We supply pool equipment to a large manufacturer, which sells it under its own name. They want a corded robotic pool cleaner from us to go with a supply box and cable that they already sell.

1. It cleans the floor, walls and waterline of pools up to 12 x 6 m and 3 m deep within two hours, finding its own way. It must loosen film as well as collect loose dirt.
2. It runs from the existing poolside box, at up to 29 V DC and 150 W, through 18 m of two-core floating cable, 8 mm in diameter.
3. It is sealed to IP68 at 3 m, in chlorinated or salt water, and is often left in the sun.
4. It moves at least 16 cubic metres of water an hour with clean filters and holds at least 2 litres of debris. The owner empties it from above, without tools.
5. The 5.6 mm child's test finger (IEC 61032, probe 19) must not enter the pump outlet.
6. It fits the existing storage trolley: 450 mm long, 490 mm wide and 420 mm high, handle included.
7. It weighs no more than 11.5 kg without cable. One person lifts it out full of water: the handle must take 200 N, and the underside 100 N of trapped water.
8. We need 20,000 a year. It is a middle-priced product and our customer reopens the price every year, so keep the number of different tools down and choose bought parts that several makers offer.
9. The maker is a general plastics and assembly firm with its own toolroom. Its regular suppliers cover castings, sheet metal, turned, headed and sintered parts, springs, rubber, foam, textiles, motors and electronics.

---

**What the pool asks for**

A 12 x 6 m pool that is 3 m deep all over has 72 m² of floor and 108 m² of wall. The two inlets together span 258 mm. At 0.24 m/s that is 0.062 m²/s, so one pass takes about 48 minutes and two hours allow two passes with time for turning.

The hard case is the wall. The cleaner must be nearly weightless in water, be pressed to the tiles, and not tip outward. On land the load is the 200 N lift.

**Staying on the wall**

The pump jet does the pressing. I aim for 19 m³/h, above the 16 asked. Through about 26 cm² of open grille that gives 1000 x 0.00528² / 0.0026 = 10.7 N. The pump stands upright on the centre line, so the jet has a lever of 154 mm about either axle, or 1.6 N m. I estimate that the trim tips the body outward with 0.85 N m.

The alternative is one large basket in the middle and the pump at one end. The moment fails once the jet is less than 0.85 / 10.7 = 79 mm from one axle, and a middle basket as wide as two of 66 mm would leave only 154 - 66 - 36 = 52 mm. So the pump stays central, with a basket on each side.

Foam floats trim the weight in water to an estimated 4.5 N. Four of them lie inside the rollers, close to the wall, where their lift tips the body least.

To scrub the waterline, the two upper rollers must come half out of the water. That is 0.5 x 3.14 x 0.42² x 2.78 = 0.77 litres, or 7.7 N more to carry, and asks for a friction of (4.5 + 7.7) / 10.7 = 1.1, which I can't count on from wet foam on tile. The jet must press harder before release: by how much has to be worked out from a measured friction. The 26 W that the supply has left give at most 10.7 x (112 / 86)^(2/3) = 12.8 N, which still asks for over 0.9, so the rest must come from wider inlets and smaller losses on the water's way.

**One dry box for three motors**

A motor inside each driving roller would save gears, but it needs two more sealed housings and wiring through the axles. Instead, two 42 mm gearmotors lie in line in one box, with the board above one of them. The 63 mm pump motor hangs in a tower on the lid. Box and lid are glass-filled PBT, which holds its size in water. At 3 m the pressure is 0.03 MPa, and the 68 mm wide, 3.5 mm thick floor sees 0.75 x 0.03 x 68² / 3.5² = 8.5 MPa. A 3 mm O-ring in a 2.3 mm groove is squeezed 23%. Each shaft passes two greased lip seals of standard size.

**Driving four rollers from two motors**

Each gearmotor gives 1.8 N m at 110 rpm. A 14-tooth pinion drives a 28-tooth gear on one track wheel through two 30-tooth transfer gears. That halves the speed to 55 rpm, and with a quarter lost in wet gears leaves 2.7 N m. On an 84 mm roller this is 0.24 m/s and 64 N a side, far more than the weight in water and the drag. The surplus is for steps. At the waterline, where every litre that emerges adds 10 N, grip is the limit and not torque.

Gears to the second roller would take two more transfer gears a side and leave the edge between the rollers bare at steps. A toothed TPU track does both jobs. It is moulded 1.5% short and stretched on, so it has no tensioner; the tension left after creep is to be tested. Left and right rollers turn separately, so the cleaner steers without another motor. A gyroscope on the board holds its course.

The pinion is the hardest-worked tooth: 129 N at rating over 8 mm of face gives 129 / (8 x 2 x 0.28) = 29 MPa in acetal. At the 2.5 A current limit it reaches about 51 MPa. Cleaning needs well under the rating, but life at that peak isn't shown: a life test must settle it, or the current limit comes down or the face gets wider.

**Loosening film without a fourth motor**

PVA foam rollers grip and wipe. A centre brush scrubs. A spinning brush would need its own drive, so this one rocks: a three-lobed cam on the right drive shaft strokes it 3 x 110 / 60 = 5.5 times a second. The cam moves a rocker 1 mm each way at 24.5 mm from its pivot. The rocker's groove is 45 mm from that pivot and the brush tab 10.5 mm from its own axis, so the brush turns about 10 degrees each way. The cam is sintered stainless steel and the rocker acetal.

**Moving the water and keeping the dirt**

The impeller has a lead of 56 mm a turn. At 2,800 rpm it would sweep 34 m³/h without slip, so 19 m³/h asks for 55% of that. Water enters two diagonal inlets, lifts a rubber flap in each basket and leaves through fabric in both long walls, about 350 cm² a basket. Each basket holds about 1.2 litres. Filters under the belly would be simpler to mould round, but the owner would have to turn over a wet machine, so the baskets lift out through two hatches. The grille gaps are 5.3 to 5.4 mm.

**Few tools at 20,000 a year**

Injection moulding suits nearly all the plastic. The layout repeats after half a turn about the vertical wherever it can: one tool makes both side covers, one both lids, one both baskets, and one all four track wheels. Outer parts are mostly ASA for sunlight, wet running parts mostly acetal. Side walls with posts and holes need slides in the moulds. The drive shafts are cold-headed in 316 stainless, and flaps and fabric are die cut. Motors, seals, gland, plug and screws are catalogue sizes.

**Lifting it out**

The handle turns on a 12 mm hollow post in each side cover, whose inner end enters the top shell. Half of 200 N at mid-span gives 100 x 24 / 4 = 600 N mm on about 137 mm³, under 5 MPa. The handle clicks upright and 10 degrees either way; leaned away from a lid, it lets that lid open to 155 degrees. Drain flaps in the side walls let water out.

**Power and wiring**

Cleaning takes about 86 W for the pump, 25 W for the tracks, 3 W for the board and 8 W in the cable: 122 W, or 4.2 A. With both tracks at full rating the sum would pass 150 W, so the board holds the inlet to 5.1 A by slowing the pump. The cable passes a floating swivel and a gland in the top shell and ends in a sealed plug on the box lid. Motor leads stay inside the box.

**Putting it together and getting back in**

The motor block is built and air-tested on the bench, then lowered onto four chassis pillars. Open slots in the side walls let its shafts pass, and a bush closes each slot. The top shell slides down the cable. Axles, rollers, gears, wheels and tracks follow from the sides, then the handle and covers, the bottom plate with its brush, and last the baskets and lids. A track comes off after its side cover and two hub discs, and the brush after the bottom plate and the brush cover.

**Check against the brief**

1. Pool in two hours: two passes by calculation; coverage, climbing and scrubbing to be tested. Waterline: not met by calculation with the present jet.
2. Supply: 5.1 A x 29 V = 148 W at the limit; with so little margin, the limiter's accuracy is to be tested.
3. IP68 at 3 m: to be tested. Salt, chlorine and sun: not shown. The 304 springs must become 316, and the acetal guide wheels and PC windows need UV-stable grades and a weathering test.
4. Flow: to be tested. Debris: met, about 2.4 litres for the 2 asked. Emptying from above without tools: met.
5. Test finger: the gaps of up to 5.4 mm are narrower than the finger, but the bars can flex, so it is to be tested with a push.
6. Size: met, 392 mm long, 439 mm over the guide wheels and about 368 mm high, within 450, 490 and 420.
7. Mass: 10.15 kg budgeted, to be weighed. Handle and underside loads: to be tested through covers, screws and catches.
8. Volume: suits the processes. Tools: shared where the half turn allows, yet 37 different injection-moulded parts remain. Bought parts: mostly standard sizes, second sources to be confirmed. Price: not costed.
9. Maker: met; it moulds the plastics, its regular suppliers cover the metal, rubber, foam, fabric, motors and board, and the rest is catalogue parts.

Weak spots: on a wall, fully under water, the rollers need a friction of 4.5 / 10.7 = 0.42, and about 0.6 at 16 m³/h. As the filters clog the jet weakens, and below about 72% of full flow I expect the cleaner to leave the wall, so the board must read a full filter from the pump current and keep it on the floor by then. The handle must be swung over to reach the second basket.

Open points:
- Waterline grip: the model below still has the weaker jet, and this holds up its release.
- Springs: the model below still has them in 304 stainless, to be changed to 316.

design.py (build123d, millimetres) builds the pieces and their assembly, and ends with product, the parts list, where each made piece names the folder of its shop programs. Part 1 of 3:

FILE: design.py
"""Corded, tracked robotic pool cleaner with four foam rollers and a vibrating centre brush."""
import math
from functools import cache

from build123d import *


# x is the way of travel. Pieces on the sides are built with Y up and Z out from the middle plane, and their sizes across are distances from that plane.
WALL, DRAFT, PLAY = 3.5, 0.6, 0.3
SMALL_PILOT, PILOT, CLEAR, BOSS = 2.4, 2.9, 4, 7.5  # for 2.9 and 3.5 screws
BIG_PILOT, BIG_CLEAR, BIG_BOSS = 3.5, 4.8, 9  # for 4.2 screws

# Rollers and tracks
LUG_PITCH, WHEEL_TEETH, RUN_TEETH = 11, 20, 28
AXLE_X, AXLE_Z, AXLE_D, AXLE_END = LUG_PITCH * RUN_TEETH / 2, 42, 10, 196
ROLLER_D, FOAM_BORE, FOAM_IN, FOAM_OUT = 2 * AXLE_Z, 53, 8, 147
CORE_D, SPIGOT_D, SPIGOT_L, CORE_IN, HUB_IN, CORE_OUT = 54.5, 49.2, 13, 5.5, 13.5, 151
TRACK_IN, TRACK_OUT, BAND_T, COG_H = 164, 186, 4, 3.5
PITCH_R = round(LUG_PITCH * WHEEL_TEETH / math.tau)  # the middle of the band bends on this radius
PULLEY_R = PITCH_R - BAND_T / 2
BUSHING_D, BUSHING_L, BUSHING_RIM, WHEEL_HOLLOW, FLANGE_R, AXLE_LEAD = 14, 8, 1.5, 53, 39, 1.5
WHEEL_END, WHEEL_BACK = TRACK_OUT + 0.4, TRACK_IN - 2.2
TRACK_SHORT = 0.015  # every pitch of the track is moulded short by this share, which gives it 45 N of tension
IDLER_X, IDLER_R, IDLER_SEAT = 4 * LUG_PITCH, 14, (TRACK_IN - 2.4, TRACK_OUT - 3)
IDLER_Z = AXLE_Z - PULLEY_R + COG_H + IDLER_R

# Gear train
MODULE, PINION_TEETH, TRANSFER_TEETH, ROLLER_TEETH, BACKLASH = 2, 14, 30, 28, 0.3
GEAR_IN, GEAR_OUT, DRIVE_Z, TRAIN_RISE, LAST_MESH_PLAY = 152.5, 160.5, 53.5, 15, 0.3
SLEEVE_D, POST_D, POST_END, THRUST_END, RIB_END = 11, 9, GEAR_OUT - 1.3, GEAR_IN - 0.8, GEAR_IN - 1.5
SHAFT_D, SHAFT_FLAT, SHAFT_IN, SHAFT_STEP, SHAFT_END, SHAFT_THREAD = 12, 4.5, 113, 130.5, 155, 11
SOCKET_D, SOCKET_FLAT, SOCKET_LEAD, TAP_DRILL, TAP_HOLE = 8.05, 3.03, 0.4, 3.3, 14
JOURNAL_D, BUSH_D, SLOT_W = 17, 22, SHAFT_D + 1

# Chassis and bottom plate
PLATE_X, PLATE_Y, PLATE_Z, PLATE_T, TAB_X, TAB_Y = 95, 146, 16, 3, 33, 160
SILL_X, SILL_Z, SIDE_Y, DECK_Z, TUB_WALL, FENDER_FOOT = PLATE_X + 1, PLATE_Z + PLATE_T, 147, 92, 3.5, 121
CATCH_SCREW, EDGE_SCREW, TAB_SCREW, SCREW_RECESS = (103, 139), (85, 9), (0, 150), 0.8
SUPPORT_SCREWS, SUPPORT_T = (145, 163), 8
SHELL_SCREWS, SHELL_TAB = [(-146, 96.5), (146, 96.5)], 130
LOW_LUG, HIGH_LUG, LUG_W, LUG_SCREW, TONGUE_T = (74, 29), (64, 193), 8.4, 153.5, 3
BLOCK_SCREW, PILLAR_W, BRACKET_SCREWS = (53, 137), 11, [(33, 81), (42, 45)]
DRAIN, DRAIN_PEGS, DRAIN_FLAP, PEG_D, FLAP_HOLE, FLAP_T = (-72, 62), [(-10, 18.5), (10, 18.5)], (34, -14, 24), 3.6, 3, 1.5
INLET_X, INLET_Y, INLET_W, INLET_L, SET_SCREW_X, SET_PITCH, NOZZLE_DROP = 72, -66, 30, 126, 44, 1.575, 4
COLLAR_Z, THROAT_X, THROAT_W, THROAT_L, STEM_D, STEM_L = 36, 77, 19, 106, 7.4, 20

# Brush and its drive
BRUSH_Y, BRUSH_Z, TUFTS, TUFT_PITCH, TUFT_X, TRUNNION_D = 118, 22.5, 20, 11, 8.5, 6
RECESS_X, RECESS_Y = 16, BRUSH_Y + 0.8
BRUSH_COVER_SCREWS = [(x, y) for x in (-22, 22) for y in (-136, 136)]
CAM_R, CAM_LIFT, CAM_IN, CAM_OUT, TAB_Z = 11.5, 1, 131, 139, 33
ROCKER_PIVOT, ROCKER_ARM, SPRING_Z, SPRING_SEAT = (21, 78), 4, 44, 34

# Top shell: its line through the middle as (x, z), and how much shorter and lower it is at the sides
DOME = [(175, 86), (171, 106), (165, 118), (148, 138), (124, 167), (95, 193), (60, 214), (30, 224), (0, 227)]
DOME_SHORTER, DOME_LOWER, NOSE_X = 0.07, 0.06, 173
HATCH, HATCH_Y = (54.5, 127), 128.5
LID_T, LID_GAP, LID_Y, LID_LOW, LID_NOSE, HINGE_X, HINGE_Z, LID_OPEN = 3.2, 0.15, 135, 117, 168, 50, 224, 155.6
LATCH_X, LATCH_Z, LATCH_Y, WINDOW_X, WINDOW_Y = 88, 178, 128.4, (66, 118), 108
AIR_HOLES, HOLD_DOWN_X, HOLD_DOWN_Y, HOLD_DOWN_PLAY = [(-9, 60), (9, 60)], 77, 30, 0.6
FINGER_X, FINGER_W, FINGER_Z = 148, 70, 100
DUCT_D, DUCT_Z, GRILLE_Z, GRILLE_SCREW, GLAND_Y, GLAND_Z = 73, 186, 229, 46, -72, 227
GRILLE_HUB, GRILLE_GAP, GRILLE_BAR = 9, 5.3, 1.5  # the 5.6 mm child's finger of IEC 61032, probe 19, stays outside

# Side cover: arch at the face and at the body, as (x, z)
ARCH_FACE = [(163, 88), (145, 112), (130, 139), (115, 161), (95, 185), (70, 205), (35, 222), (0, 228)]
ARCH_BODY = [(170, 88), (156, 112), (140, 140), (123, 163), (101, 188), (74, 209), (37, 226), (0, 232)]
COVER_FOOT = [(174, 76), (177, 62), (173, 44), (157, 29), (125, 24.8), (96, 24)]
COVER_IN, COVER_FACE, COVER_STEP = 148, 186, 88
# Its face: at each x, as (z, out) from the bottom chamfer over the belly and its shoulder to the crease, and on to the top
COVER_ROWS = [(0, [(20, 190), (34, 200), (60, 202), (90, 200.5), (108, 197.5), (126, 192), (146, 188), (240, 184.5)]),
              (55, [(20, 190), (33, 198.5), (58, 199.5), (87, 198), (105, 195.5), (123, 191), (143, 187.5), (240, 184)]),
              (115, [(20, 192.5), (31, 195), (54, 195), (80, 193.5), (97, 192), (114, 189), (132, 186.5), (240, 183)]),
              (190, [(20, 193), (29, 194), (48, 194.5), (68, 194), (82, 193), (96, 189.5), (110, 186), (240, 181.5)])]
PLINTH_FOOT = [(52, 58), (76, 27), (120, 26), (153, 29), (171, 47), (173, 67), (159, 86), (120, 97), (72, 94)]
PLINTH_TOP = [(82, 57), (93, 37), (120, 32), (151, 34), (166, 49), (168, 65), (156, 81), (125, 87), (97, 78)]
PLINTH_X, PLINTH_Z, PLINTH_OUT, CANT, ARCH_NOTCHES = 121, 55, 201, 12, 26
GUIDE_D, GUIDE_T, GUIDE_RIBS, POD_L, POD_W, POD_H, POD_SHIFT, POD_SCREW, POD_TILT = 68, 12, 16, 102, 45, 13, 3, 20, 15
SIDE_FLOAT, SIDE_FLOAT_IN, SIDE_FLOAT_T, SIDE_PEGS = [(40, 103), (140, 103), (122, 137), (40, 137)], SIDE_Y + 1, 32, [(60, 120), (112, 120)]
SEAM_Z, SEAM_FOOT, SEAM_IN, SEAM_W = 188, 104, 10, 0.8
VENTS, CREST = [((9, 212), (54, 203)), ((7, 205), (48, 197))], [(0, 226), (-8, 192), (8, 192)]

# Handle: rows from the pivot to the grip, as outer (y, z), inner (y, z) and half the width
PIVOT_Z, PIVOT_D, LEAN, DETENT_R, NOTCH_X, NOTCH_Z = 140, 12, 10, 52, 42, 220
ARM_ROWS = [((171, -22), (150, -22), 14), ((171, -10), (150, -10), 22), ((171, 10), (150, 10), 26), ((171, 45), (150, 45), 27), ((169, 85), (149, 83), 27.5),
            ((163, 125), (142, 119), 28), ((154, 167), (131, 151), 29), ((144, 193), (122, 165), 29.5), ((127, 211), (110, 172), 30), ((100, 221), (94, 175), 30),
            ((74, 225), (74, 177), 28), ((62, 225), (62, 179), 25), ((56, 224), (56, 183), 21.5)]
ARM_WALL, FACING_T, FACING_TILT, FACING_ENDS, GRIP_D, GRIP_Z, GRIP_Y = 2.8, 1.8, 45, (-77, 105), 36, 203.5, 56
GRIP_END, EAR_Y, EAR_T, EAR_W, EAR_H, SADDLE_Y, RIB_T = 83.6, GRIP_Y + 3.7, 3.4, 12, 2.4, 78.6, 2.4
PLUNGER_D, PLUNGER_L, COLLAR_D, COLLAR_T, BALL_D, BALL_STROKE = 8, 12, 9, 1, 6.5, 1.5

# Motor block
BOX_X, BOX_Y, BOX_Z, BOX_TOP, BOX_WALL, ROOF_Z, ROOF_T, PUMP_Z = 34, 110, 28.5, 84, 4, 106, 3.5, 162
SEAL_X, SEAL_Y, CORD_D, GROOVE_W, GROOVE_H, FLANGE_X, FLANGE_Y = 39.5, 115.5, 3, 4, 2.3, 51, 127
BOX_SCREWS = [(way * x, y) for way in (1, -1) for x, y in ((41, -121), (46.5, -75), (46.5, -25), (46.5, 25), (46.5, 75), (41, 121))]
BOX_DOWELS, EAR_Z = [(46.5, 88), (-46.5, -88)], BOX_TOP - BOX_WALL - 0.5
SEAL_OD, SEAL_W, SEAL_SEAT, PUMP_SEAT = 22, 7, 3.5, 5.2  # ISO 6194 seals, two on each shaft, with grease between them
GEARMOTOR_D, GEARMOTOR_L, GEARMOTOR_PCD, GEARMOTOR_PILOT, GEARMOTOR_SHAFT = 42, 100, 35, 19, 14.5
SOCKET_L = BOX_Y + GEARMOTOR_SHAFT - SHAFT_IN  # the drive shaft stops on the end of the gearmotor's shaft, clear of its pilot
PUMP_D, PUMP_L, PUMP_PCD, PUMP_PILOT, PUMP_SHAFT, MOTOR_SHAFT_D, MOTOR_FLAT = 63, 84, 44, 22, 37, 8, 3
IMPELLER_D, BLADE_Z, BLADE_RISE, BLADE_SWEEP, BLADE_T = 70, 190, 14, 90, 2.4
BOARD_W, BOARD_L, BOARD_T, BOARD_Y, BOARD_Z = 66.5, 68, 1.6, 73, 78
BOARD_HOLES = [(x, y) for x in (-29.5, 29.5) for y in (-29, 29)]
SUPPLY_PLUG, PUMP_PLUG, RIGHT_PLUG, LEFT_PLUG = (-24, 17), (24, 17), (13, -28), (-13, -28)
CABLE_D, SOCKET_Y, FLOAT_Y, FLOAT_SIZE, FLOAT_PEGS = 8, -62, 110, (92, 62, 80), [(-18, -10), (18, -10)]

# Filter baskets
BASKET_IN, BASKET_OUT, BASKET_TOP, BASKET_Y, BASKET_SLOPE, BASKET_WALL, BASKET_GRIP = 59, 93, 150, 125, 15, 2.5, 38
KEY_X, KEY_Y, KEY_W, HORN_Z, HORN_LEAD = (BASKET_IN + BASKET_OUT) / 2, 107, 18, COLLAR_Z + 20, 8.5
MESH_L, MESH_H, MESH_T, MESH_AT = 236, 100, 0.5, 56
INLET_FLAP, FLAP_PEGS = (THROAT_L + 4, -11, 15.5), [(22 * k, 11) for k in range(-2, 3)]

SIDES = (Rot(90, 0, 0), Rot(0, 0, 180) * Rot(90, 0, 0))  # right, left
ENDS = (Rot(0, 0, 0), Rot(0, 0, 180))  # front, rear
FLIP = Rot(180, 0, 0)
CUT, KEEP = Mode.SUBTRACT, Mode.INTERSECT


def tan(angle):
    return math.tan(math.radians(angle))


def polar(r, angle, centre=(0, 0)):
    return centre[0] + r * math.cos(math.radians(angle)), centre[1] + r * math.sin(math.radians(angle))


def bearing_of(a, b):
    return math.degrees(math.atan2(b[1] - a[1], b[0] - a[0]))


def both(points):
    """Half a symmetric line that ends on x = 0, with its other half."""
    return [*points, *[(-x, z) for x, z in points[::-1] if x]]


def rect(x0, x1, y0, y1, z=0, r=0, plane=Plane.XY):
    with BuildSketch(plane.offset(z)) as sketch:
        with Locations(((x0 + x1) / 2, (y0 + y1) / 2)):
            RectangleRounded(x1 - x0, y1 - y0, r) if r else Rectangle(x1 - x0, y1 - y0)
    return sketch.sketch


def centred(x, y, w, l, z=0, r=0):
    return rect(x - w / 2, x + w / 2, y - l / 2, y + l / 2, z, r)


def outline(points, z=0, r=0, plane=Plane.XY):
    with BuildSketch(plane.offset(z)) as sketch:
        Polygon(*points, align=None)
        if r:
            fillet(sketch.vertices(), r)
    return sketch.sketch


def section(*points):
    """Half a section to revolve about Z, as (radius, z)."""
    return outline(points, plane=Plane.XZ)


def peg(d, z0, z1, draft=DRAFT):
    """A round post or hole that is d across at z0 and narrows toward z1."""
    way, r = Plane((0, 0, z0), z_dir=(0, 0, z1 - z0)), d / 2
    return Solid.make_cone(r, r - abs(z1 - z0) * tan(draft), abs(z1 - z0), way) if draft else Solid.make_cylinder(r, abs(z1 - z0), way)


def slab(x0, x1, y0, y1, z0, z1, r=0, draft=DRAFT):
    """A block of that outline at z0, which narrows toward z1."""
    e = abs(z1 - z0) * tan(draft)
    if draft < 0:
        return slab(x0 + e, x1 - e, y0 + e, y1 - e, z1, z0, r and r - e, -draft)
    face = rect(x0, x1, y0, y1, z0, r and max(r, e + 0.2)).face()
    face = face if z1 > z0 else -face
    return Solid.extrude_taper(face, (0, 0, z1 - z0), draft) if draft else Solid.extrude(face, (0, 0, z1 - z0))


def tub_inside(z):
    """The inner face of the chassis's side wall at that height."""
    return SIDE_Y - TUB_WALL - (DECK_Z - z) * tan(DRAFT)


def shell_inside(z):
    return SIDE_Y - WALL - (z - DECK_Z) * tan(DRAFT)


# ---------------------------------------------------------------- gear train

def centre_distance(a, b):
    return MODULE * (a + b) / 2


def meshed(turn, teeth, centre, other_teeth, other_centre):
    """How far the other gear is turned when it meshes with this one."""
    line = bearing_of(centre, other_centre)
    return (line + 180 + (180 - teeth * (turn - line)) / other_teeth) % (360 / other_teeth)


PINION_AT, ROLLER_AT = (0, DRIVE_Z), (AXLE_X, AXLE_Z)
FIRST_AT = polar(centre_distance(PINION_TEETH, TRANSFER_TEETH), TRAIN_RISE, PINION_AT)
_span, _near, _far = math.dist(FIRST_AT, ROLLER_AT), centre_distance(TRANSFER_TEETH, TRANSFER_TEETH), centre_distance(TRANSFER_TEETH, ROLLER_TEETH) + LAST_MESH_PLAY
SECOND_AT = polar(_near, bearing_of(FIRST_AT, ROLLER_AT) + math.degrees(math.acos((_span**2 + _near**2 - _far**2) / (2 * _span * _near))), FIRST_AT)
SECOND_TURN = meshed(0, ROLLER_TEETH, ROLLER_AT, TRANSFER_TEETH, SECOND_AT)
FIRST_TURN = meshed(SECOND_TURN, TRANSFER_TEETH, SECOND_AT, TRANSFER_TEETH, FIRST_AT)
PINION_TURN = meshed(FIRST_TURN, TRANSFER_TEETH, FIRST_AT, PINION_TEETH, PINION_AT)
IDLERS_AT = [(IDLER_X, IDLER_Z), (-IDLER_X, IDLER_Z)]


def gear(teeth, z, less=0):
    """Involute teeth of 20 degrees, one of them on +X; "less" is taken off all round, for draft."""
    pitch = MODULE * teeth / 2
    base, tip, root = pitch * math.cos(math.radians(20)), pitch + MODULE - less, pitch - 1.25 * MODULE - less
    roll = lambda r: math.degrees(math.tan(a := math.acos(base / r)) - a)
    half = lambda r: 90 / teeth - math.degrees((BACKLASH / 4 + 1.1 * less) / pitch) + roll(pitch) - roll(r)
    radii = [base + 0.01, pitch - 0.4, pitch + 0.8, tip]
    with BuildSketch(Plane.XY.offset(z)) as sketch:
        with BuildLine():
            for k in range(teeth):
                at, step = 360 * k / teeth, 360 / teeth
                up, down = ([polar(r, at + way * half(r)) for r in radii] for way in (-1, 1))
                Line(polar(root, at - half(radii[0])), up[0])
                Spline(*up)
                Line(up[-1], down[-1])
                Spline(*down[::-1])
                Polyline(down[0], polar(root, at + half(radii[0])), polar(root, at + step - half(radii[0])))
        make_face()
    return sketch.sketch


def d_shape(d, flat, z):
    with BuildSketch(Plane.XY.offset(z)) as sketch:
        Circle(d / 2)
        with Locations((flat + d / 2, 0)):
            Rectangle(d, d, mode=CUT)
    return sketch.sketch


def d_socket(d, flat, floor, mouth):
    """A moulded hole for a shaft with a flat, with draft toward its mouth."""
    e = abs(mouth - floor) * tan(DRAFT)
    return peg(d + 0.05 + 2 * e, mouth, floor) & slab(-d, flat + 0.03 + e, -d, d, mouth, floor)


def make_pinion():
    with BuildPart() as pinion:
        extrude(gear(PINION_TEETH, GEAR_IN), amount=GEAR_OUT - GEAR_IN)
        add(peg(JOURNAL_D, GEAR_IN, CAM_OUT + 0.5, 0.5))
        add(d_socket(SHAFT_D, SHAFT_FLAT, SHAFT_END, CAM_OUT), mode=CUT)
        add(peg(17, GEAR_OUT, SHAFT_END + 2.5, 3), mode=CUT)
        add(slab(6.4, 8.9, -3, 3, GEAR_OUT, GEAR_IN + 1.5, 1, 1), mode=CUT)  # cores it out behind the flat
        add(peg(4.5, GEAR_OUT, SHAFT_END - 1, 0), mode=CUT)
    return pinion.part


def make_transfer_gear():
    rim, web, hub = MODULE * TRANSFER_TEETH / 2 - 5.5, GEAR_IN + 2.5, SLEEVE_D + 7
    with BuildPart() as wheel:
        extrude(gear(TRANSFER_TEETH, GEAR_IN), amount=GEAR_OUT - GEAR_IN)
        add(peg(2 * rim, GEAR_OUT, web, 2), mode=CUT)
        add(peg(hub, GEAR_IN, THRUST_END + PLAY))
        add(peg(hub, web, POST_END - PLAY))
        with PolarLocations(0, 6):
            add(slab(hub / 2 - 1, rim + 1, -1, 1, web, POST_END - 0.8))
        add(peg(SLEEVE_D + 0.2, SIDE_Y, GEAR_OUT, 0), mode=CUT)
        add(peg(SLEEVE_D + 0.9, THRUST_END + PLAY, THRUST_END + PLAY + 0.5, 40), mode=CUT)
    return wheel.part


def make_gear_sleeve():
    """Clamped over a post of the chassis by the gear's screw and washer; the gear runs on it."""
    return coil(SLEEVE_D, (SLEEVE_D - POST_D) / 2, POST_END - THRUST_END)


def make_drive_shaft():
    r, lead = SHAFT_D / 2, SOCKET_D / 2 + SOCKET_LEAD
    with BuildPart() as shaft:
        revolve(section((0, SHAFT_IN), (r - 0.7, SHAFT_IN), (r, SHAFT_IN + 1.5), (r, SHAFT_END - 0.5), (r - 0.5, SHAFT_END), (0, SHAFT_END)), Axis.Z)
        extrude(rect(SHAFT_FLAT, SHAFT_D, -r, r, SHAFT_STEP), amount=SHAFT_END, mode=CUT)
        extrude(d_shape(SOCKET_D, SOCKET_FLAT, SHAFT_IN), amount=SOCKET_L, mode=CUT)
        add(peg(2 * lead, SHAFT_IN, SHAFT_IN + lead - SOCKET_FLAT + 0.5, 45), mode=CUT)
        revolve(section((0, SHAFT_END), (TAP_DRILL / 2, SHAFT_END), (TAP_DRILL / 2, SHAFT_END - TAP_HOLE), (0, SHAFT_END - TAP_HOLE - TAP_DRILL / 2 / tan(59))), Axis.Z, mode=CUT)
        add(peg(4, SHAFT_END, SHAFT_END - SHAFT_THREAD, 0), mode=CUT)  # M4
    return shaft.part


def make_shaft_bush():
    with BuildPart() as bush:
        add(peg(BUSH_D - 0.1, SIDE_Y, SIDE_Y - 5))
        add(slab(-SLOT_W / 2 + 0.1, SLOT_W / 2 - 0.1, 0, DECK_Z - DRIVE_Z - 0.2, SIDE_Y, SIDE_Y - 3))  # tongue that shuts the slot and keys the bush
        add(peg(BUSH_D + 5, SIDE_Y, SIDE_Y + 2))
        add(peg(BUSH_D, SIDE_Y + 2, GEAR_IN - 0.3))
        add(peg(JOURNAL_D + PLAY, GEAR_IN, SIDE_Y - 6, 0.5), mode=CUT)
    return bush.part


# ---------------------------------------------------------------- rollers and tracks

def track_place(k):
    """Where tooth k stands on the track, as the centre of its bend and the way out."""
    half, k = RUN_TEETH + WHEEL_TEETH // 2, k % (2 * RUN_TEETH + WHEEL_TEETH)
    way, k = (1, k) if k < half else (-1, k - half)
    x, turn = (2 * min(k / RUN_TEETH, 1) - 1) * AXLE_X * (1 - TRACK_SHORT), max(k - RUN_TEETH, 0) * 360 / WHEEL_TEETH
    return Pos(way * x, 0) * Rot(0, 0, turn - 90 * way)


def make_track():
    """Runs and bends are shortened alike, so that all its teeth have one pitch."""
    places, run, middle = [track_place(k) for k in range(2 * RUN_TEETH + WHEEL_TEETH)], 2 * AXLE_X * (1 - TRACK_SHORT), PITCH_R * (1 - TRACK_SHORT)
    inner, outer = middle - BAND_T / 2, middle + BAND_T / 2
    with BuildPart() as track:
        with BuildSketch(Plane.XY.offset(TRACK_IN)):
            SlotCenterToCenter(run, 2 * outer)
            SlotCenterToCenter(run, 2 * inner, mode=CUT)
            with Locations(*places):
                Polygon((outer - 1, -3.8), (AXLE_Z - 0.7, -2.3), (AXLE_Z, -1.4), (AXLE_Z, 1.4), (AXLE_Z - 0.7, 2.3), (outer - 1, 3.8), align=None)
                Polygon((inner + 0.5, -2.6), (inner + 0.5, 2.6), (inner - COG_H, 1.6), (inner - COG_H, -1.6), align=None)  # inner teeth
        extrude(amount=TRACK_OUT - TRACK_IN)
    return track.part


def make_track_wheel():
    """Gear, inner flange and toothed pulley in one. It runs on its own bore under the gear, and on the hub disc, which is its outer flange."""
    flange, web, spigot, r, bead = TRACK_IN - 0.4, TRACK_IN + 0.5, CORE_OUT - SPIGOT_L, BUSHING_D / 2, WHEEL_END - BUSHING_L
    groove = lambda z, e: outline([(PULLEY_R - COG_H - 0.3 - e, -1.8 - e), (PULLEY_R + 1, -3.1 - e), (PULLEY_R + 1, 3.1 + e), (PULLEY_R - COG_H - 0.3 - e, 1.8 + e)], z).wire()
    with BuildPart() as wheel:
        add(peg(2 * PULLEY_R, flange, WHEEL_END))
        with PolarLocations(0, WHEEL_TEETH):
            add(Solid.make_loft([groove(flange, 0), groove(WHEEL_END, 0.3)], ruled=True), mode=CUT)
        add(peg(2 * FLANGE_R, WHEEL_BACK, flange, 1))
        add(Solid.make_loft([gear(ROLLER_TEETH, CORE_OUT, 0.11).wire(), gear(ROLLER_TEETH, WHEEL_BACK).wire()], ruled=True))
        add(peg(SPIGOT_D, CORE_OUT, spigot))
        with PolarLocations(0, 4):  # keys that drive the roller
            add(slab(23, 26.9, -1.2, 1.2, CORE_OUT, spigot + 1))
        add(peg(WHEEL_HOLLOW, WHEEL_END, web), mode=CUT)
        add(peg(SPIGOT_D - 5, spigot, web - WALL), mode=CUT)
        add(peg(BUSHING_D + 6, web, WHEEL_END))
        add(peg(AXLE_D + 6.3, web, CORE_OUT))
        with PolarLocations(0, 5, 9):
            add(slab(r + 2, WHEEL_HOLLOW / 2 + 0.6, -1, 1, web, TRACK_OUT - 3))
        with PolarLocations(17, 5, 45):  # holes that flood and drain it
            add(peg(5, web - WALL, web, 0), mode=CUT)
        bore = (AXLE_D + PLAY) / 2  # with a shallow groove for the hub disc's bead
        revolve(section((0, CORE_OUT), (bore + 1, CORE_OUT), (bore + 0.05, CORE_OUT + 1), (bore - 0.05, WHEEL_BACK), (r - 0.2, web), (r, bead - 2.6), (r + 0.3, bead - 0.9), (r + 0.3, bead - 0.2), (r, bead + 0.1),
                        (r + 0.07, WHEEL_END - 0.6), (r + 0.4, WHEEL_END), (0, WHEEL_END)), Axis.Z, mode=CUT)
    return wheel.part


def core_slots():
    """For the keys of the track wheel."""
    return [Rot(0, 0, 90 * k) * slab(23, CORE_D / 2 + 0.4, -1.35, 1.35, CORE_OUT, CORE_OUT - SPIGOT_L) for k in range(4)]


def make_roller_core():
    r, hub, web = CORE_D / 2, BUSHING_D / 2, HUB_IN + BUSHING_L
    with BuildPart() as core:
        revolve(section((0, CORE_IN), (r - 1.2, CORE_IN), (r, CORE_IN + 3), (r, FOAM_OUT), (FLANGE_R, FOAM_OUT + 0.6), (FLANGE_R, FOAM_OUT + 2.4), (r, FOAM_OUT + 3), (r, CORE_OUT), (0, CORE_OUT)), Axis.Z)
        add(peg(SPIGOT_D + 0.2, CORE_OUT, web), mode=CUT)
        add(core_slots(), mode=CUT)
        revolve(section((0, CORE_IN), (r - 3.2, CORE_IN), (r - 3.5, web - 2.5), (hub + 2.8, web - 2.5), (hub + 2.5, HUB_IN), (hub + 0.35, HUB_IN), (hub, HUB_IN + 0.6), (hub, web + 1), (0, web + 1)), Axis.Z, mode=CUT)
        with PolarLocations(20, 6):  # holes that flood and drain it
            add(peg(5, CORE_IN, web + 1, 0), mode=CUT)
    return core.part


def make_roller_float():
    """Lift that lies low, inside a roller, where it doesn't tip the robot off a wall."""
    outer, inner = CORE_OUT - SPIGOT_L - 2, HUB_IN + BUSHING_L + 4
    with BuildPart() as plug:
        add(peg(SPIGOT_D + 0.2, outer, inner))
        add(peg(AXLE_D + 5, inner, outer), mode=CUT)
    return plug.part


def make_foam_sleeve():
    with BuildPart() as sleeve:
        with BuildSketch(Plane.XY.offset(FOAM_IN)):
            Circle(ROLLER_D / 2)
            Circle(FOAM_BORE / 2, mode=CUT)
        extrude(amount=FOAM_OUT - FOAM_IN)
    return sleeve.part


def bushing(*rim):
    """A sleeve for the axle whose bead snaps behind its seat, with that rim as (radius, z)."""
    bore, r, end = (AXLE_D + PLAY) / 2, BUSHING_D / 2 + 0.04, -BUSHING_L - 2.4
    bead = [(r - 0.5, end), (r + 0.26, end + 1.7), (r + 0.26, end + 2.2), (r, end + 2.3)]
    with BuildPart() as sleeve:
        revolve(section((bore + 0.5, BUSHING_RIM), (bore, BUSHING_RIM - 0.5), (bore, 1.5 - BUSHING_L), (bore + 0.5, end), *bead, (r, 0), *rim), Axis.Z)
    return sleeve.part


def make_wheel_bushing():
    return bushing((BUSHING_D / 2 + 2, 0), (BUSHING_D / 2 + 2, BUSHING_RIM))


def make_hub_disc():
    return bushing((FLANGE_R, 0), (FLANGE_R, 2), (FLANGE_R - 0.5, 2.5), (WHEEL_HOLLOW / 2 + 0.5, 2.5), (WHEEL_HOLLOW / 2, BUSHING_RIM))


def make_axle():
    with BuildPart() as axle:
        Cylinder(AXLE_D / 2, 2 * AXLE_END)
        chamfer(axle.edges().filter_by(GeomType.CIRCLE), AXLE_LEAD)
    return axle.part


def make_idler():
    r, a, b, hub, web = IDLER_R, TRACK_IN - 0.4, TRACK_OUT + 0.4, POST_D / 2 + 2.6, (TRACK_IN + TRACK_OUT) / 2
    with BuildPart() as idler:
        revolve(section((POST_D / 2 + 0.1, IDLER_SEAT[0]), (hub, IDLER_SEAT[0]), (hub + 0.2, web - 1.2), (r - 2.7, web - 1.2), (r - 2.5, a - 2), (r + 3, a - 2), (r + 3, a - 0.2), (r, a), (r, b), (r + 3, b + 0.2),
                        (r + 3, b + 2), (r - 2.5, b + 2), (r - 2.7, web + 1.2), (hub + 0.2, web + 1.2), (hub, IDLER_SEAT[1]), (POST_D / 2 + 0.1, IDLER_SEAT[1])), Axis.Z)
    return idler.part


def make_roller_support():
    top, h, screws = DECK_Z - TUB_WALL - AXLE_Z, SUPPORT_T / 2, [(x - AXLE_X, 0) for x in SUPPORT_SCREWS]
    (x0, _), (x1, _), hub = *screws, HUB_IN - BUSHING_RIM - PLAY
    with BuildPart() as half:
        with BuildSketch():
            Circle(37)
            Polygon((x0 - 14, 20), (x1 + 14, 20), (x1 + 5, top), (x0 - 5, top), align=None)
        extrude(amount=h - 0.3, taper=1)
        with BuildSketch(Plane.XY.offset(1.5)):
            Circle(34)
            Polygon((x0 - 10.8, 20), (x1 + 10.8, 20), (x1 + 2.8, top - 3), (x0 - 2.8, top - 3), align=None)
            with Locations((0, top)), Locations(*screws):
                SlotOverall(31, 7.2, rotation=90, mode=CUT)
        extrude(amount=h, mode=CUT)
        add(peg(AXLE_D + 6, 0, hub))  # reaches into the roller, and holds the axle square
        add(peg(AXLE_D + 0.28, hub, 0, 0.55), mode=CUT)
    with BuildPart() as support:
        add(half.part)
        mirror(about=Plane.XY)
        with Locations(Plane.XZ.offset(-top)), Locations(*screws):
            add(peg(PILOT, 0, 13.5), mode=CUT)
    return support.part


# ---------------------------------------------------------------- chassis and underside

def tub_profile(inset, low=SILL_Z, top=DECK_Z):
    """The chassis seen from the side: sloping end walls that bend over the rollers into fenders."""
    under, lean = DECK_Z - TUB_WALL + inset, (FENDER_FOOT - SILL_X) / (DECK_Z - TUB_WALL - SILL_Z)
    x = lambda z: SILL_X + lean * (z - SILL_Z) - inset * math.hypot(1, lean)
    half = [(x(low), low), (x(under), under), (NOSE_X + 40, under), (NOSE_X + 40, top)]
    with BuildSketch(Plane.XZ) as sketch:
        Polygon(*both(half), align=None)
        fillet([v for v in sketch.vertices() if abs(abs(v.X) - x(under)) < 0.01], 25 + inset)
    return sketch.sketch


def deck_plan(inset, y, z):
    nose = lambda at: NOSE_X * (1 - DOME_SHORTER * (at / SIDE_Y) ** 2) - inset
    with BuildSketch(Plane.XY.offset(z)) as sketch:
        with BuildLine():
            for way in (1, -1):
                ThreePointArc((way * nose(y), -y), (way * nose(0), 0), (way * nose(y), y))
                Line((-nose(y), way * y), (nose(y), way * y))
        make_face()
    return sketch.sketch


def between_walls(face, z0, z1):
    """All that lies between two drafted side walls."""
    return Solid.extrude(outline([(-face(z0), z0), (face(z0), z0), (face(z1), z1), (-face(z1), z1)], -250, plane=Plane.YZ).face(), (500, 0, 0))


def corners(x, y):
    return [(a * x, b * y) for a in (1, -1) for b in (1, -1)]


def barbed_peg(z):
    """A rubber flap is buttoned onto it; the barb is shallow enough to strip from the mould."""
    r, neck = PEG_D / 2, z + FLAP_T
    with BuildPart() as stud:
        revolve(section((0, z), (r, z), (r, neck), (r + 0.22, neck + 0.2), (r + 0.22, neck + 0.8), (r - 0.6, neck + 2.5), (0, neck + 2.5)), Axis.Z)
    return stud.part


UPRIGHT = Rot(-90, 0, 0)  # on a side: Z up
COVER_SEATS = [[Pos(way * x, z) * Rot(0, 0, turn) for way in (1, -1)] for (x, z), turn in ((LOW_LUG, 0), (HIGH_LUG, 180))]  # on the chassis, on the top shell; Y is the way of the screw


def cover_lug():
    """A tongue of the side cover slides round it, and is screwed to it from above or below."""
    with BuildPart() as lug:
        add(slab(-LUG_W / 2, LUG_W / 2, 0, 15, SIDE_Y, LUG_SCREW + 3.5, 1))
        add(slab(0.1 - LUG_W / 2, LUG_W / 2 - 0.1, 0.1, 14.9, LUG_SCREW + 3.5, LUG_SCREW + 5, 1.8, 40))
        with Locations(Pos(0, 0, LUG_SCREW) * UPRIGHT):
            add(peg(BIG_PILOT, 0, 13.6), mode=CUT)
            add(slab(-2.1, 2.1, 3.8, LUG_SCREW - SIDE_Y - 0.1, 0, 12.5, 0.6, 1), mode=CUT)  # cores out its root
    return lug.part


def pillar_pockets():
    """They core out the motor block's pillars from below."""
    return [Pos(x, y + math.copysign(1.2, y)) * slab(-3.5, 3.5, -4.4, 4.4, SILL_Z - 1, EAR_Z - 16, 1) for x, y in corners(*BLOCK_SCREW)]


def pillar_heads(grow=0):
    """They core out the pillars' heads from a side."""
    return [Pos(way * BLOCK_SCREW[0], EAR_Z) * slab(-2.8 - grow, 2.8 + grow, -13.5 - grow, grow - 3, SIDE_Y, BLOCK_SCREW[1] + 4.3 - grow, 1, 1) for way in (1, -1)]


def make_chassis():
    with BuildPart() as room:
        extrude(tub_profile(TUB_WALL, SILL_Z - 1, DECK_Z + 5), amount=SIDE_Y, both=True)
        add(between_walls(tub_inside, 0, DECK_Z + 9), mode=KEEP)
    with BuildPart() as lip:  # locates the top shell
        extrude(deck_plan(3.2, SIDE_Y - TUB_WALL - 0.1, DECK_Z), amount=2.5)
        extrude(deck_plan(5.2, SIDE_Y, DECK_Z), amount=2.5, mode=CUT)
        with Locations((0, 0, DECK_Z)):
            Box(400, 24, 10, mode=CUT)
    with BuildPart() as chassis:
        extrude(tub_profile(0), amount=SIDE_Y, both=True)
        extrude(deck_plan(0, SIDE_Y + 1, 0), amount=DECK_Z + 1, mode=KEEP)
        for x, y in corners(*CATCH_SCREW):
            add(slab(*sorted((x + math.copysign(3.2, x), math.copysign(SILL_X - 0.3, x))), y - 3, y + 3, PLATE_Z, 52, 1.5, -DRAFT))
        add(room.part, mode=CUT)
        with Locations(*corners(*CATCH_SCREW)):
            add(peg(PILOT, PLATE_Z, PLATE_Z + 20), mode=CUT)
        add(lip.part)
        for x, y in corners(*BLOCK_SCREW):  # pillars with pilots for the motor block
            add(slab(x - PILLAR_W / 2, x + PILLAR_W / 2, *sorted((y - math.copysign(4.6, y), math.copysign(SIDE_Y - 2, y))), EAR_Z, SILL_Z, 1.5, -DRAFT))
            with Locations((x, y)):
                add(peg(7, EAR_Z, EAR_Z + 1.5, 10))
                add(peg(BIG_PILOT, EAR_Z + 1.5, EAR_Z - 13), mode=CUT)
        add(pillar_pockets(), mode=CUT)
        with Locations(*ENDS):  # bosses for the bottom plate's screws, and ribs that lead the baskets in
            x, y = EDGE_SCREW
            add(Pos(x, y) * peg(BOSS + 0.3, SILL_Z, SILL_Z + 12))
            add(slab(x, SILL_X - 0.1, y - 1.8, y + 1.8, SILL_Z, SILL_Z + 11.5))
            add(slab(SILL_X - 2, SILL_X + 2, y - 1.5, y + 1.5, SILL_Z + 8, SILL_Z + 11.4))
            add(Pos(x, y) * peg(PILOT + 0.1, SILL_Z + 12, SILL_Z), mode=CUT)
            for y in (-80, 80):
                steps = ((BASKET_OUT + 0.4, 96, 1.3, SILL_Z + 3), (BASKET_OUT + 0.6, 100, 1.1, COLLAR_Z + 1), (104.6, 106, 0.9, COLLAR_Z + 17))
                add(Solid.make_loft([rect(x0, x1, y - h, y + h, z).wire() for x0, x1, h, z in steps], ruled=True))
        for end in ENDS:  # tabs for the top shell's screws
            for x, z in SHELL_SCREWS:
                add(end * slab(x - BOSS / 2, x + BOSS / 2, SHELL_TAB, shell_inside(DECK_Z) - 0.2, DECK_Z, z + BOSS / 2, 1))
        with Locations(*[(way * x, 0) for x in SUPPORT_SCREWS for way in (1, -1)]):
            add(peg(CLEAR, DECK_Z + 1, DECK_Z - TUB_WALL - 1, 0), mode=CUT)
        with Locations(*SIDES):  # side walls
            with Locations(FIRST_AT, SECOND_AT):
                add(peg(SLEEVE_D + 3, SIDE_Y, THRUST_END))
                add(slab(-1.4, 1.4, -16, 16, SIDE_Y, RIB_END, 1, 1))
                add(peg(POST_D - 0.15, THRUST_END, POST_END - 0.2, 0.8))
                add(peg(BIG_PILOT, POST_END, SIDE_Y - 6), mode=CUT)
                add(peg(BIG_PILOT + 1, POST_END, POST_END - 1, 35), mode=CUT)
            with Locations(*IDLERS_AT):
                add(peg(POST_D + 1.8, SIDE_Y, IDLER_SEAT[0] - 0.3))
                add(slab(-1.4, 1.4, 3, 15, SIDE_Y, RIB_END, 1, 1))
                add(peg(POST_D, IDLER_SEAT[0] - 0.3, IDLER_SEAT[1] + 0.3, 0.5))
                add(peg(BIG_PILOT, IDLER_SEAT[1] + 0.3, SIDE_Y - 1), mode=CUT)
            add(pillar_heads(), mode=CUT)
            with Locations(*COVER_SEATS[0]):
                add(cover_lug())
            add(slab(-BOSS / 2, BOSS / 2, SILL_Z, SILL_Z + 13, SIDE_Y, TAB_SCREW[1] + BOSS / 2, 1))  # for the screw of the plate's tab
            with Locations(Pos(0, SILL_Z, TAB_SCREW[1]) * UPRIGHT):
                add(peg(PILOT, 0, 11.3), mode=CUT)
            with Locations(*SHELL_SCREWS):
                add(peg(PILOT, SIDE_Y - WALL, SHELL_TAB + 2.3), mode=CUT)
            with Locations(*BRACKET_SCREWS):
                add(peg(CLEAR, SIDE_Y, SIDE_Y - 6, 0), mode=CUT)
            with Locations(PINION_AT):
                add(peg(BUSH_D, SIDE_Y, SIDE_Y - 6), mode=CUT)
                add(slab(-SLOT_W / 2, SLOT_W / 2, 0, DECK_Z, SIDE_Y, SIDE_Y - 6), mode=CUT)
            with Locations(DRAIN):
                with GridLocations(14, 0, 2, 1):
                    add(slab(-5.5, 5.5, -10, 10, SIDE_Y, SIDE_Y - 6, 2, 1), mode=CUT)
                with Locations(*DRAIN_PEGS):
                    add(barbed_peg(SIDE_Y))
    return chassis.part


def flap(w, y0, y1, pegs):
    with BuildPart() as rubber:
        with BuildSketch():
            with Locations((0, (y0 + y1) / 2)):
                RectangleRounded(w, y1 - y0, 3)
            with Locations(*pegs):
                Circle(FLAP_HOLE / 2, mode=CUT)
        extrude(amount=FLAP_T)
    return rubber.part


def make_drain_flap():
    return flap(*DRAIN_FLAP, DRAIN_PEGS)


def lug_outline(grow, z):
    """The triangular lug beside an inlet, about its screw."""
    edge = INLET_X - INLET_W / 2 - SET_SCREW_X + 1
    with BuildSketch(Plane.XY.offset(z)) as sketch:
        with Locations((0, 0)):
            Circle(5.5 + grow)
        Polygon(polar(5.5 + grow, 135), polar(5.5 + grow, 225), (edge, -edge - (5.5 + grow) * math.sqrt(2)), (edge, edge + (5.5 + grow) * math.sqrt(2)), align=None)
    return sketch.sketch


LUG_Z, LUG_TOP, SPRING_TOP, BRUSH_ROOF = PLATE_Z + 3, PLATE_Z + 5.5, PLATE_Z + 15.5 + STEM_L, SILL_Z + 7


def inlet_box(grow, z0, z1, draft=DRAFT, longer=0):
    l = INLET_L / 2 + grow + longer
    return slab(INLET_X - INLET_W / 2 - grow, INLET_X + INLET_W / 2 + grow, INLET_Y - l, INLET_Y + l, z0, z1, 4 + grow, draft)


def throat(grow, z0, z1, draft=DRAFT):
    return slab(THROAT_X - THROAT_W / 2 - grow, THROAT_X + THROAT_W / 2 + grow, INLET_Y - THROAT_L / 2 - grow, INLET_Y + THROAT_L / 2 + grow, z0, z1, 5 + grow, draft)


def horn(length):
    """A rib that leads a basket's foot onto its seat; X points away from the basket."""
    steps = ((0.2, length, 1.3, SILL_Z), (0.4, length - 0.2, 1.1, COLLAR_Z + 1), (HORN_LEAD, length - 0.5, 0.9, HORN_Z))
    return Solid.make_loft([rect(x0, x1, -h, h, z).wire() for x0, x1, h, z in steps], ruled=True)


def plate_recesses():
    """In the underside: a fine line across the middle, a channel from the brush to each tab, and the seats of the screws."""
    top, line = PLATE_Z + SCREW_RECESS, slab(1 - PLATE_X, PLATE_X - 1, -0.4, 0.4, PLATE_Z, PLATE_Z + 0.4, draft=20)
    seats = [slab(x - 5.5, x + 5.5, y - 5.5, y + 5.5, PLATE_Z, top, 2, 20) for x, y in (EDGE_SCREW, TAB_SCREW)]
    return [line, *[end * recess for end in ENDS for recess in (*seats, slab(-RECESS_X, RECESS_X, RECESS_Y - 4, PLATE_Y, PLATE_Z, top - 0.3, draft=30))]]


def make_bottom_plate():
    with BuildPart() as plate:
        with BuildSketch(Plane.XY.offset(PLATE_Z)):
            RectangleRounded(2 * PLATE_X, 2 * PLATE_Y, 11)
            RectangleRounded(2 * TAB_X, 2 * TAB_Y, 3)
        extrude(amount=PLATE_T)
        with Locations(*ENDS):
            add(slab(-TAB_X + 3, TAB_X - 3, TAB_Y - 2.5, TAB_Y, SILL_Z, SILL_Z + 7))
            side, pillar = tub_inside(SILL_Z) - PLAY, PILLAR_W / 2 + 1.2
            for x0, x1 in ((29, BLOCK_SCREW[0] - pillar), (BLOCK_SCREW[0] + pillar, 88)):  # lips that locate it
                add(slab(x0, x1, side - 2.2, side, SILL_Z, SILL_Z + 6))
                add(slab(-x1, -x0, side - 2.2, side, SILL_Z, SILL_Z + 6))
            for y0, y1, top in ((-135, EDGE_SCREW[1] - 4.5, SILL_Z + 3), (EDGE_SCREW[1] + 4.5, 135, COLLAR_Z - 1)):  # low along the inlet, whose collar stiffens that edge
                add(slab(SILL_X - TUB_WALL - 3, SILL_X - TUB_WALL - 0.5, y0, y1, SILL_Z, top))
            add(slab(SET_SCREW_X - 1.2, SET_SCREW_X + 1.2, 1 - side, side - 1, SILL_Z, COLLAR_Z - 1))  # ribs that carry the water and the basket
            for y in (EDGE_SCREW[1] + 9, 60, 104):
                add(slab(SET_SCREW_X - 0.5, SILL_X - TUB_WALL - 1.2, y - 1.2, y + 1.2, SILL_Z, COLLAR_Z))
            add(slab(SET_SCREW_X - 0.5, INLET_X - INLET_W / 2, -9, -6.6, SILL_Z, COLLAR_Z - 1.5))
            add(inlet_box(2.8, SILL_Z, COLLAR_Z, longer=0.3))
            with Locations((BASKET_IN, 85), (BASKET_IN, -105)):
                add(Rot(0, 0, 180) * horn(BASKET_IN - SET_SCREW_X))
            add(Pos(KEY_X, -BASKET_Y) * Rot(0, 0, -90) * horn(12))
            add(Pos(KEY_X, KEY_Y) * Rot(0, 0, 90) * horn(30))  # the key: a basket turned round stands on it, 20 high
            with Locations((SET_SCREW_X, INLET_Y)):
                add(extrude(lug_outline(2.8, SILL_Z), amount=LUG_TOP + 2.5 - SILL_Z, taper=1, mode=Mode.PRIVATE))
                add(peg(STEM_D + 5, SILL_Z, SPRING_TOP + 2))
                add(peg(BOSS, SPRING_TOP, SPRING_TOP + 13))
                add(extrude(lug_outline(0.5, PLATE_Z), amount=LUG_TOP - PLATE_Z, taper=1, mode=Mode.PRIVATE), mode=CUT)
                add(peg(STEM_D + 0.2, LUG_TOP, SPRING_TOP), mode=CUT)
                add(peg(STEM_D + 1.2, LUG_TOP, LUG_TOP + 1, 30), mode=CUT)
                add(peg(PILOT, SPRING_TOP, SPRING_TOP + 13), mode=CUT)
            add(inlet_box(PLAY, PLATE_Z, COLLAR_Z - 2.5, longer=0.5), mode=CUT)
            add(throat(0, COLLAR_Z, COLLAR_Z - 3), mode=CUT)
            add(throat(0.6, COLLAR_Z, COLLAR_Z - 1, 35), mode=CUT)
            with Locations(EDGE_SCREW, TAB_SCREW):
                add(peg(CLEAR, PLATE_Z, SILL_Z, 0), mode=CUT)
            add(slab(-7, 7, RECESS_Y, RECESS_Y + 4, SILL_Z, BRUSH_Z))  # lower half of a brush bearing
        add(slab(-RECESS_X, RECESS_X, -RECESS_Y, RECESS_Y, PLATE_Z, SILL_Z, 3, 0), mode=CUT)
        add(plate_recesses(), mode=CUT)
        with Locations((0, 0, BRUSH_Z)):
            Cylinder((TRUNNION_D + PLAY) / 2, 2 * CAM_OUT + 2, rotation=(90, 0, 0), mode=CUT)
        with Locations(*BRUSH_COVER_SCREWS):
            add(peg(BOSS, SILL_Z, BRUSH_ROOF))
            add(peg(SMALL_PILOT, BRUSH_ROOF, SILL_Z - 1), mode=CUT)
    return plate.part


def make_intake_nozzle():
    top = COLLAR_Z - 2.8
    with BuildPart() as nozzle:
        add(inlet_box(0, PLATE_Z, top))
        with Locations((SET_SCREW_X, INLET_Y)):
            add(extrude(lug_outline(0, LUG_Z), amount=LUG_TOP - LUG_Z, mode=Mode.PRIVATE))
            add(peg(STEM_D, LUG_TOP, LUG_TOP + STEM_L))  # slides in the plate and keeps the nozzle level
            add(peg(CLEAR + 0.4, LUG_TOP + STEM_L, LUG_Z), mode=CUT)
        add(inlet_box(-2.4, PLATE_Z, top, 2), mode=CUT)
        with Locations((INLET_X + INLET_W / 2, INLET_Y)), GridLocations(0, 9, 1, 12):  # teeth that comb leaves lengthwise
            add(slab(-7, -1.5, -1.4, 1.4, top, PLATE_Z + 4, 1, 1))
    return nozzle.part


def corner_catch():
    x, y = CATCH_SCREW
    with BuildPart() as catch:
        extrude(outline([(92, 133), (110, 133), (113, 145), (126, 151), (126, 160), (42, 160), (42, 152), (82, 152), (84, 143)], PLATE_Z - 3, 1.5), amount=3)
        extrude(rect(50, 76, 154.5, 157.5, PLATE_Z - 3, 1), amount=3, mode=CUT)
        for k in range(3):
            extrude(rect(88 + 2 * k, 114 + 4 * k, 146.5 + 5 * k, 149 + 5 * k, PLATE_Z - 3, 1), amount=-1.5)
        with Locations((x, y)):
            add(peg(CLEAR, PLATE_Z - 3, PLATE_Z, 0), mode=CUT)
        extrude(rect(84, 95, SIDE_Y + PLAY, SIDE_Y + 2.5, PLATE_Z), amount=6, taper=1)  # lies against the side wall and keeps it from turning
    return catch.part


def make_corner_catch_a():
    return corner_catch()


def make_corner_catch_b():
    with BuildPart() as catch:
        add(corner_catch())
        mirror(about=Plane.XZ, mode=Mode.REPLACE)
    return catch.part


# ---------------------------------------------------------------- vibrating brush

KEEL_Z, TIP_Z, BACK_Z, TUFT_W, TUFT_T = 5, 0, BRUSH_Z - 2.5, 8.5, 2.2  # the soft tufts stand on the floor, and the stroke bends each row 1.2 against it in turn
BRUSH_PAD = BRUSH_ROOF + 3.5

def make_brush_spine():
    plan = lambda w, end, z: outline([(-w / 3, -end), (w / 3, -end), (w, 7 - end), (w, end - 7), (w / 3, end), (-w / 3, end), (-w, end - 7), (-w, 7 - end)], z, 1.2)
    with BuildPart() as spine:
        loft([plan(5.8, BRUSH_Y, BACK_Z), plan(5.3, BRUSH_Y - 1, KEEL_Z + 2), plan(3.6, BRUSH_Y - 3, KEEL_Z)], ruled=True)
        add(slab(-3, 3, 10 - BRUSH_Y, BRUSH_Y - 10, BACK_Z, KEEL_Z + 3, 1.5, 2), mode=CUT)
        with Locations(*ENDS):  # trunnions
            add(slab(-3.3, 3.3, BRUSH_Y - 8.2, BRUSH_Y - 0.5, BACK_Z, BRUSH_Z, draft=0))
        with Locations(*SIDES), Locations((0, BRUSH_Z)):
            add(peg(TRUNNION_D, BRUSH_Y - 8, CAM_IN, 0))
        with BuildSketch(Plane.XZ.offset(CAM_IN)):  # tab for the rocker's groove
            with Locations((0, BRUSH_Z)):
                Circle(TRUNNION_D / 2 + 0.1)
            with Locations((0, TAB_Z)):
                Circle(2.5)
            Polygon((-2.4, BRUSH_Z), (2.4, BRUSH_Z), (1.5, TAB_Z), (-1.5, TAB_Z), align=None)
        extrude(amount=CAM_OUT - CAM_IN)
    return spine.part


def make_brush_bristles():
    end, taper = BRUSH_Y - 8.5, ((TUFT_T, TUFT_W, BACK_Z), (0.7 * TUFT_T, 0.9 * TUFT_W, TIP_Z + 5), (0.5 * TUFT_T, 0.45 * TUFT_W, TIP_Z))
    with BuildPart() as bristles:
        extrude(rect(-TUFT_X - TUFT_T, TUFT_X + TUFT_T, -end, end, BACK_Z, 2), amount=2)
        add(slab(-2.9, 2.9, 10.1 - BRUSH_Y, BRUSH_Y - 10.1, BACK_Z, BACK_Z - 6, 1.5, 2))  # bonded into the spine
        add(slab(-1.2, 1.2, 13 - BRUSH_Y, BRUSH_Y - 13, BACK_Z + 2, BACK_Z - 4, 1, 2), mode=CUT)
        with GridLocations(2 * TUFT_X, TUFT_PITCH, 2, TUFTS):
            add(Solid.make_loft([centred(0, 0, t, w, z).wire() for t, w, z in taper], ruled=True))
    return bristles.part


def make_brush_cover():
    end = CAM_OUT + 2
    with BuildPart() as cover:
        with BuildSketch(Plane.XY.offset(BRUSH_ROOF)):
            RectangleRounded(2 * RECESS_X + 5, 2 * CAM_IN - 2, 3)
            with GridLocations(0, 2 * end - 14, 1, 2):
                RectangleRounded(54, 14, 3)
            with GridLocations(0, 2 * end, 1, 2):
                Rectangle(18, 2 * (end - CAM_IN + 1), mode=CUT)
            with Locations(*BRUSH_COVER_SCREWS):
                Circle(1.65, mode=CUT)
        extrude(amount=BRUSH_PAD - BRUSH_ROOF)
        add(slab(-30, 30, 1.5 - BRUSH_Y, BRUSH_Y - 1.5, BRUSH_PAD, BRUSH_ROOF + 2, draft=20), mode=CUT)  # thin under the motor box
        with Locations(*ENDS):
            add(slab(RECESS_X, RECESS_X + 2.2, -RECESS_Y - 4, RECESS_Y + 4, BRUSH_ROOF, SILL_Z))
            add(slab(-RECESS_X - 2.2, RECESS_X + 2.2, RECESS_Y, RECESS_Y + 4, BRUSH_ROOF, SILL_Z))
            add(slab(-7.3, 7.3, BRUSH_Y, BRUSH_Y + 9, SILL_Z, BRUSH_Z), mode=CUT)
        with Locations((0, 0, BRUSH_Z)):  # upper halves of the brush's bearings
            Cylinder((TRUNNION_D + PLAY) / 2, 2 * end, rotation=(90, 0, 0), mode=CUT)
    return cover.part


def make_cam():
    lobe = 30 - PINION_TURN
    reach = lambda a: (CAM_R + CAM_LIFT * math.cos(math.radians(3 * (a - lobe))), -3 * CAM_LIFT * math.sin(math.radians(3 * (a - lobe))))
    with BuildPart() as cam:
        with BuildSketch(Plane.XY.offset(CAM_IN)):
            with BuildLine():
                Spline(*[polar(reach(a)[1], a + 90, polar(reach(a)[0], a)) for a in range(0, 360, 10)], periodic=True)
            make_face()
        extrude(amount=CAM_OUT - CAM_IN)
        extrude(d_shape(SHAFT_D + 0.1, SHAFT_FLAT + 0.05, CAM_IN), amount=CAM_OUT - CAM_IN, mode=CUT)
    return cam.part


ROCKER_BACK, SPRING_OUT = CAM_R + ROCKER_ARM, (CAM_IN + CAM_OUT) / 2


def make_rocker():
    (x, z), low, bridge = ROCKER_PIVOT, BRUSH_ROOF + 3, TAB_Z + 3.5
    with BuildPart() as rocker:
        with BuildSketch(Plane.XY.offset(CAM_IN)):
            Polygon((CAM_R, bridge + 3), (-5.6, bridge + 3), (-5.6, low), (-3.4, low), (-2.6, low + 1.5), (-2.6, bridge), (2.6, bridge), (2.6, low + 1.5), (3.4, low), (5.6, low), (5.6, bridge - 1),
                    (ROCKER_BACK, bridge - 1), (ROCKER_BACK, DRIVE_Z + 8), (x + 1, z - 4), (x - 3.5, z - 3), (CAM_R, DRIVE_Z + 9), align=None)
            with Locations(ROCKER_PIVOT):
                Circle(5.8)
        extrude(amount=CAM_OUT - CAM_IN)
        with Locations(ROCKER_PIVOT):
            add(peg(11.6, CAM_OUT, tub_inside(z) - 0.4))
            add(peg(6.2, CAM_IN, SIDE_Y, 0), mode=CUT)
        with Locations((ROCKER_BACK, SPRING_Z, SPRING_OUT)):
            Cylinder(2.4, 6, rotation=(0, 90, 0))
    return rocker.part


def make_rocker_bracket():
    face = CAM_IN - 0.3
    with BuildPart() as bracket:
        extrude(outline([(16, 84), (16, 66), (22, 36), (47, 36), (47, 52), (37.5, 87), (24, 87)], face - 2.5, 3), amount=2.5)
        with Locations(ROCKER_PIVOT):
            add(peg(6, face, tub_inside(ROCKER_PIVOT[1]) - 0.2))
            add(peg(2.4, SIDE_Y, face - 1), mode=CUT)
        add(slab(SPRING_SEAT - 7, SPRING_SEAT + 2.5, SPRING_Z - 6.2, SPRING_Z + 6.2, face, CAM_OUT + 2))
        add(slab(SPRING_SEAT - 9, SPRING_SEAT, SPRING_Z - 3.8, SPRING_Z + 3.8, face, CAM_OUT + 2, draft=-0.5), mode=CUT)
        for x, z in BRACKET_SCREWS:
            with Locations((x, z)):
                add(peg(BOSS, face, tub_inside(z - 4)))
                add(peg(PILOT, tub_inside(z + 4), face), mode=CUT)
    return bracket.part


ROCKER_SPRING, NOZZLE_SPRING = (7, 0.8, SPRING_SEAT - ROCKER_BACK), (6.5, 0.7, SPRING_TOP - LUG_TOP - STEM_L)  # across, wire, fitted length


def coil(d, wire, length):
    with BuildPart() as spring:
        with BuildSketch():
            Circle(d / 2)
            Circle(d / 2 - wire, mode=CUT)
        extrude(amount=length)
    return spring.part


def make_rocker_spring():
    return coil(*ROCKER_SPRING)


def make_nozzle_spring():
    return coil(*NOZZLE_SPRING)


# ---------------------------------------------------------------- top shell and lids

@cache
def dome(inset):
    """The body under the top shell's skin, or under a face that lies so far inside it."""
    sections = []
    for y in (-152, -76, 0, 76, 152):
        f = (y / SIDE_Y) ** 2
        line = Edge.make_spline([Vector(x * (1 - DOME_SHORTER * f), y, DECK_Z + (z - DECK_Z) * (1 - DOME_LOWER * f)) for x, z in both(DOME)])
        points = [line.position_at(k / 28) + line.tangent_at(k / 28).cross(Vector(0, 1, 0)) * inset for k in range(29)]
        sections.append(Wire([Edge.make_spline(points, parameters=list(range(29))), Edge.make_line(points[-1], points[0])]))
    return Solid.make_loft(sections)


LUG_IN, KNUCKLE_D, KNUCKLE_W, LATCH_HOLE = LID_Y + 0.4, 8, 5, 5.1


def finger_recess(grow):
    """Under the lid's nose, for the fingers that lift it."""
    return slab(FINGER_X - grow, 190, -FINGER_W / 2 - grow, FINGER_W / 2 + grow, FINGER_Z - grow, 150, 6 + grow, -2)


def tower_guide():
    """A rib of the duct that centres it on the pump's tower."""
    r, foot = DUCT_D / 2, PUMP_Z - 9
    steps = ((r - 0.3, r + 7.5, 1.6, GRILLE_Z - 7), (r + 0.35, r + 6.8, 0.95, foot + 6), (r + 3, r + 6.7, 0.88, foot))
    return Solid.make_loft([rect(x0, x1, -h, h, z).wire() for x0, x1, h, z in steps], ruled=True)


def make_top_shell():
    with BuildPart() as fittings:
        with Locations(*ENDS):
            add(slab(LATCH_X - 5.8, LATCH_X + 5.8, LATCH_Y + COLLAR_T + 0.1, SIDE_Y - 1, LATCH_Z - 6, 200, 1, -DRAFT))  # block for the latch
            add(finger_recess(3))
    with BuildPart() as lugs:  # of the lids' hinges
        with Locations(*SIDES), Locations((HINGE_X, 0), (-HINGE_X, 0)):
            add(hinge_lug())
    with BuildPart() as room:
        add(dome(WALL))
        add(between_walls(shell_inside, DECK_Z - 20, 240), mode=KEEP)
        add(fittings.part, mode=CUT)
    with BuildPart() as shell:
        add(dome(0))
        add(slab(-200, 200, -SIDE_Y, SIDE_Y, DECK_Z, 240, draft=0), mode=KEEP)
        add(lugs.part)
        add(room.part, mode=CUT)
        with Locations(*ENDS):
            add(slab(*HATCH, -HATCH_Y, HATCH_Y, 145, 230, 6, -DRAFT), mode=CUT)  # hatch
            add(finger_recess(0), mode=CUT)
        with Locations(*AIR_HOLES):  # let the air out of the dome as it sinks
            add(peg(4, GRILLE_Z, GRILLE_Z - 12, 0), mode=CUT)
        # outlet duct round the impeller
        r = DUCT_D / 2
        revolve(section((0, DUCT_Z), (r + 3, DUCT_Z), (r + 3.5, GRILLE_Z - 8), (r + 3.4, GRILLE_Z), (0, GRILLE_Z)), Axis.Z)
        with PolarLocations(0, 4, 45):
            add(tower_guide())
        revolve(section((0, DUCT_Z), (r, DUCT_Z), (r + 0.5, GRILLE_Z), (0, GRILLE_Z)), Axis.Z, mode=CUT)
        with Locations((0, GRILLE_SCREW), (0, -GRILLE_SCREW)):
            add(peg(BOSS, GRILLE_Z - 4, GRILLE_Z))
            add(peg(BOSS, GRILLE_Z - 4, GRILLE_Z - 14))
            add(peg(PILOT, GRILLE_Z, GRILLE_Z - 12), mode=CUT)
        with Locations((0, GLAND_Y)):  # seat of the cable gland
            add(peg(31, GLAND_Z - 4, GLAND_Z, 15))
            add(peg(26, GLAND_Z - 8, GLAND_Z - WALL, 3), mode=CUT)
            add(peg(16.3, GLAND_Z, GLAND_Z - 5, 0), mode=CUT)
        for side in SIDES:  # end walls
            with Locations(side):
                with Locations(*COVER_SEATS[1]):
                    add(cover_lug())
                with Locations(*both(SIDE_PEGS)):  # for the side floats
                    add(peg(BIG_BOSS, SIDE_Y, SIDE_Y + 16))
                    add(peg(BIG_CLEAR, SIDE_Y + 16, SIDE_Y + 1), mode=CUT)
                with Locations(*SHELL_SCREWS):
                    add(peg(CLEAR, SIDE_Y, SIDE_Y - 6, 0), mode=CUT)
                with Locations((0, PIVOT_Z)):
                    add(peg(PIVOT_D + 9, SIDE_Y, SIDE_Y + 2.8))
                    add(peg(PIVOT_D - 0.2, SIDE_Y + 3, SIDE_Y - 6, 0), mode=CUT)
                add(shell_pins(), mode=CUT)
    return shell.part
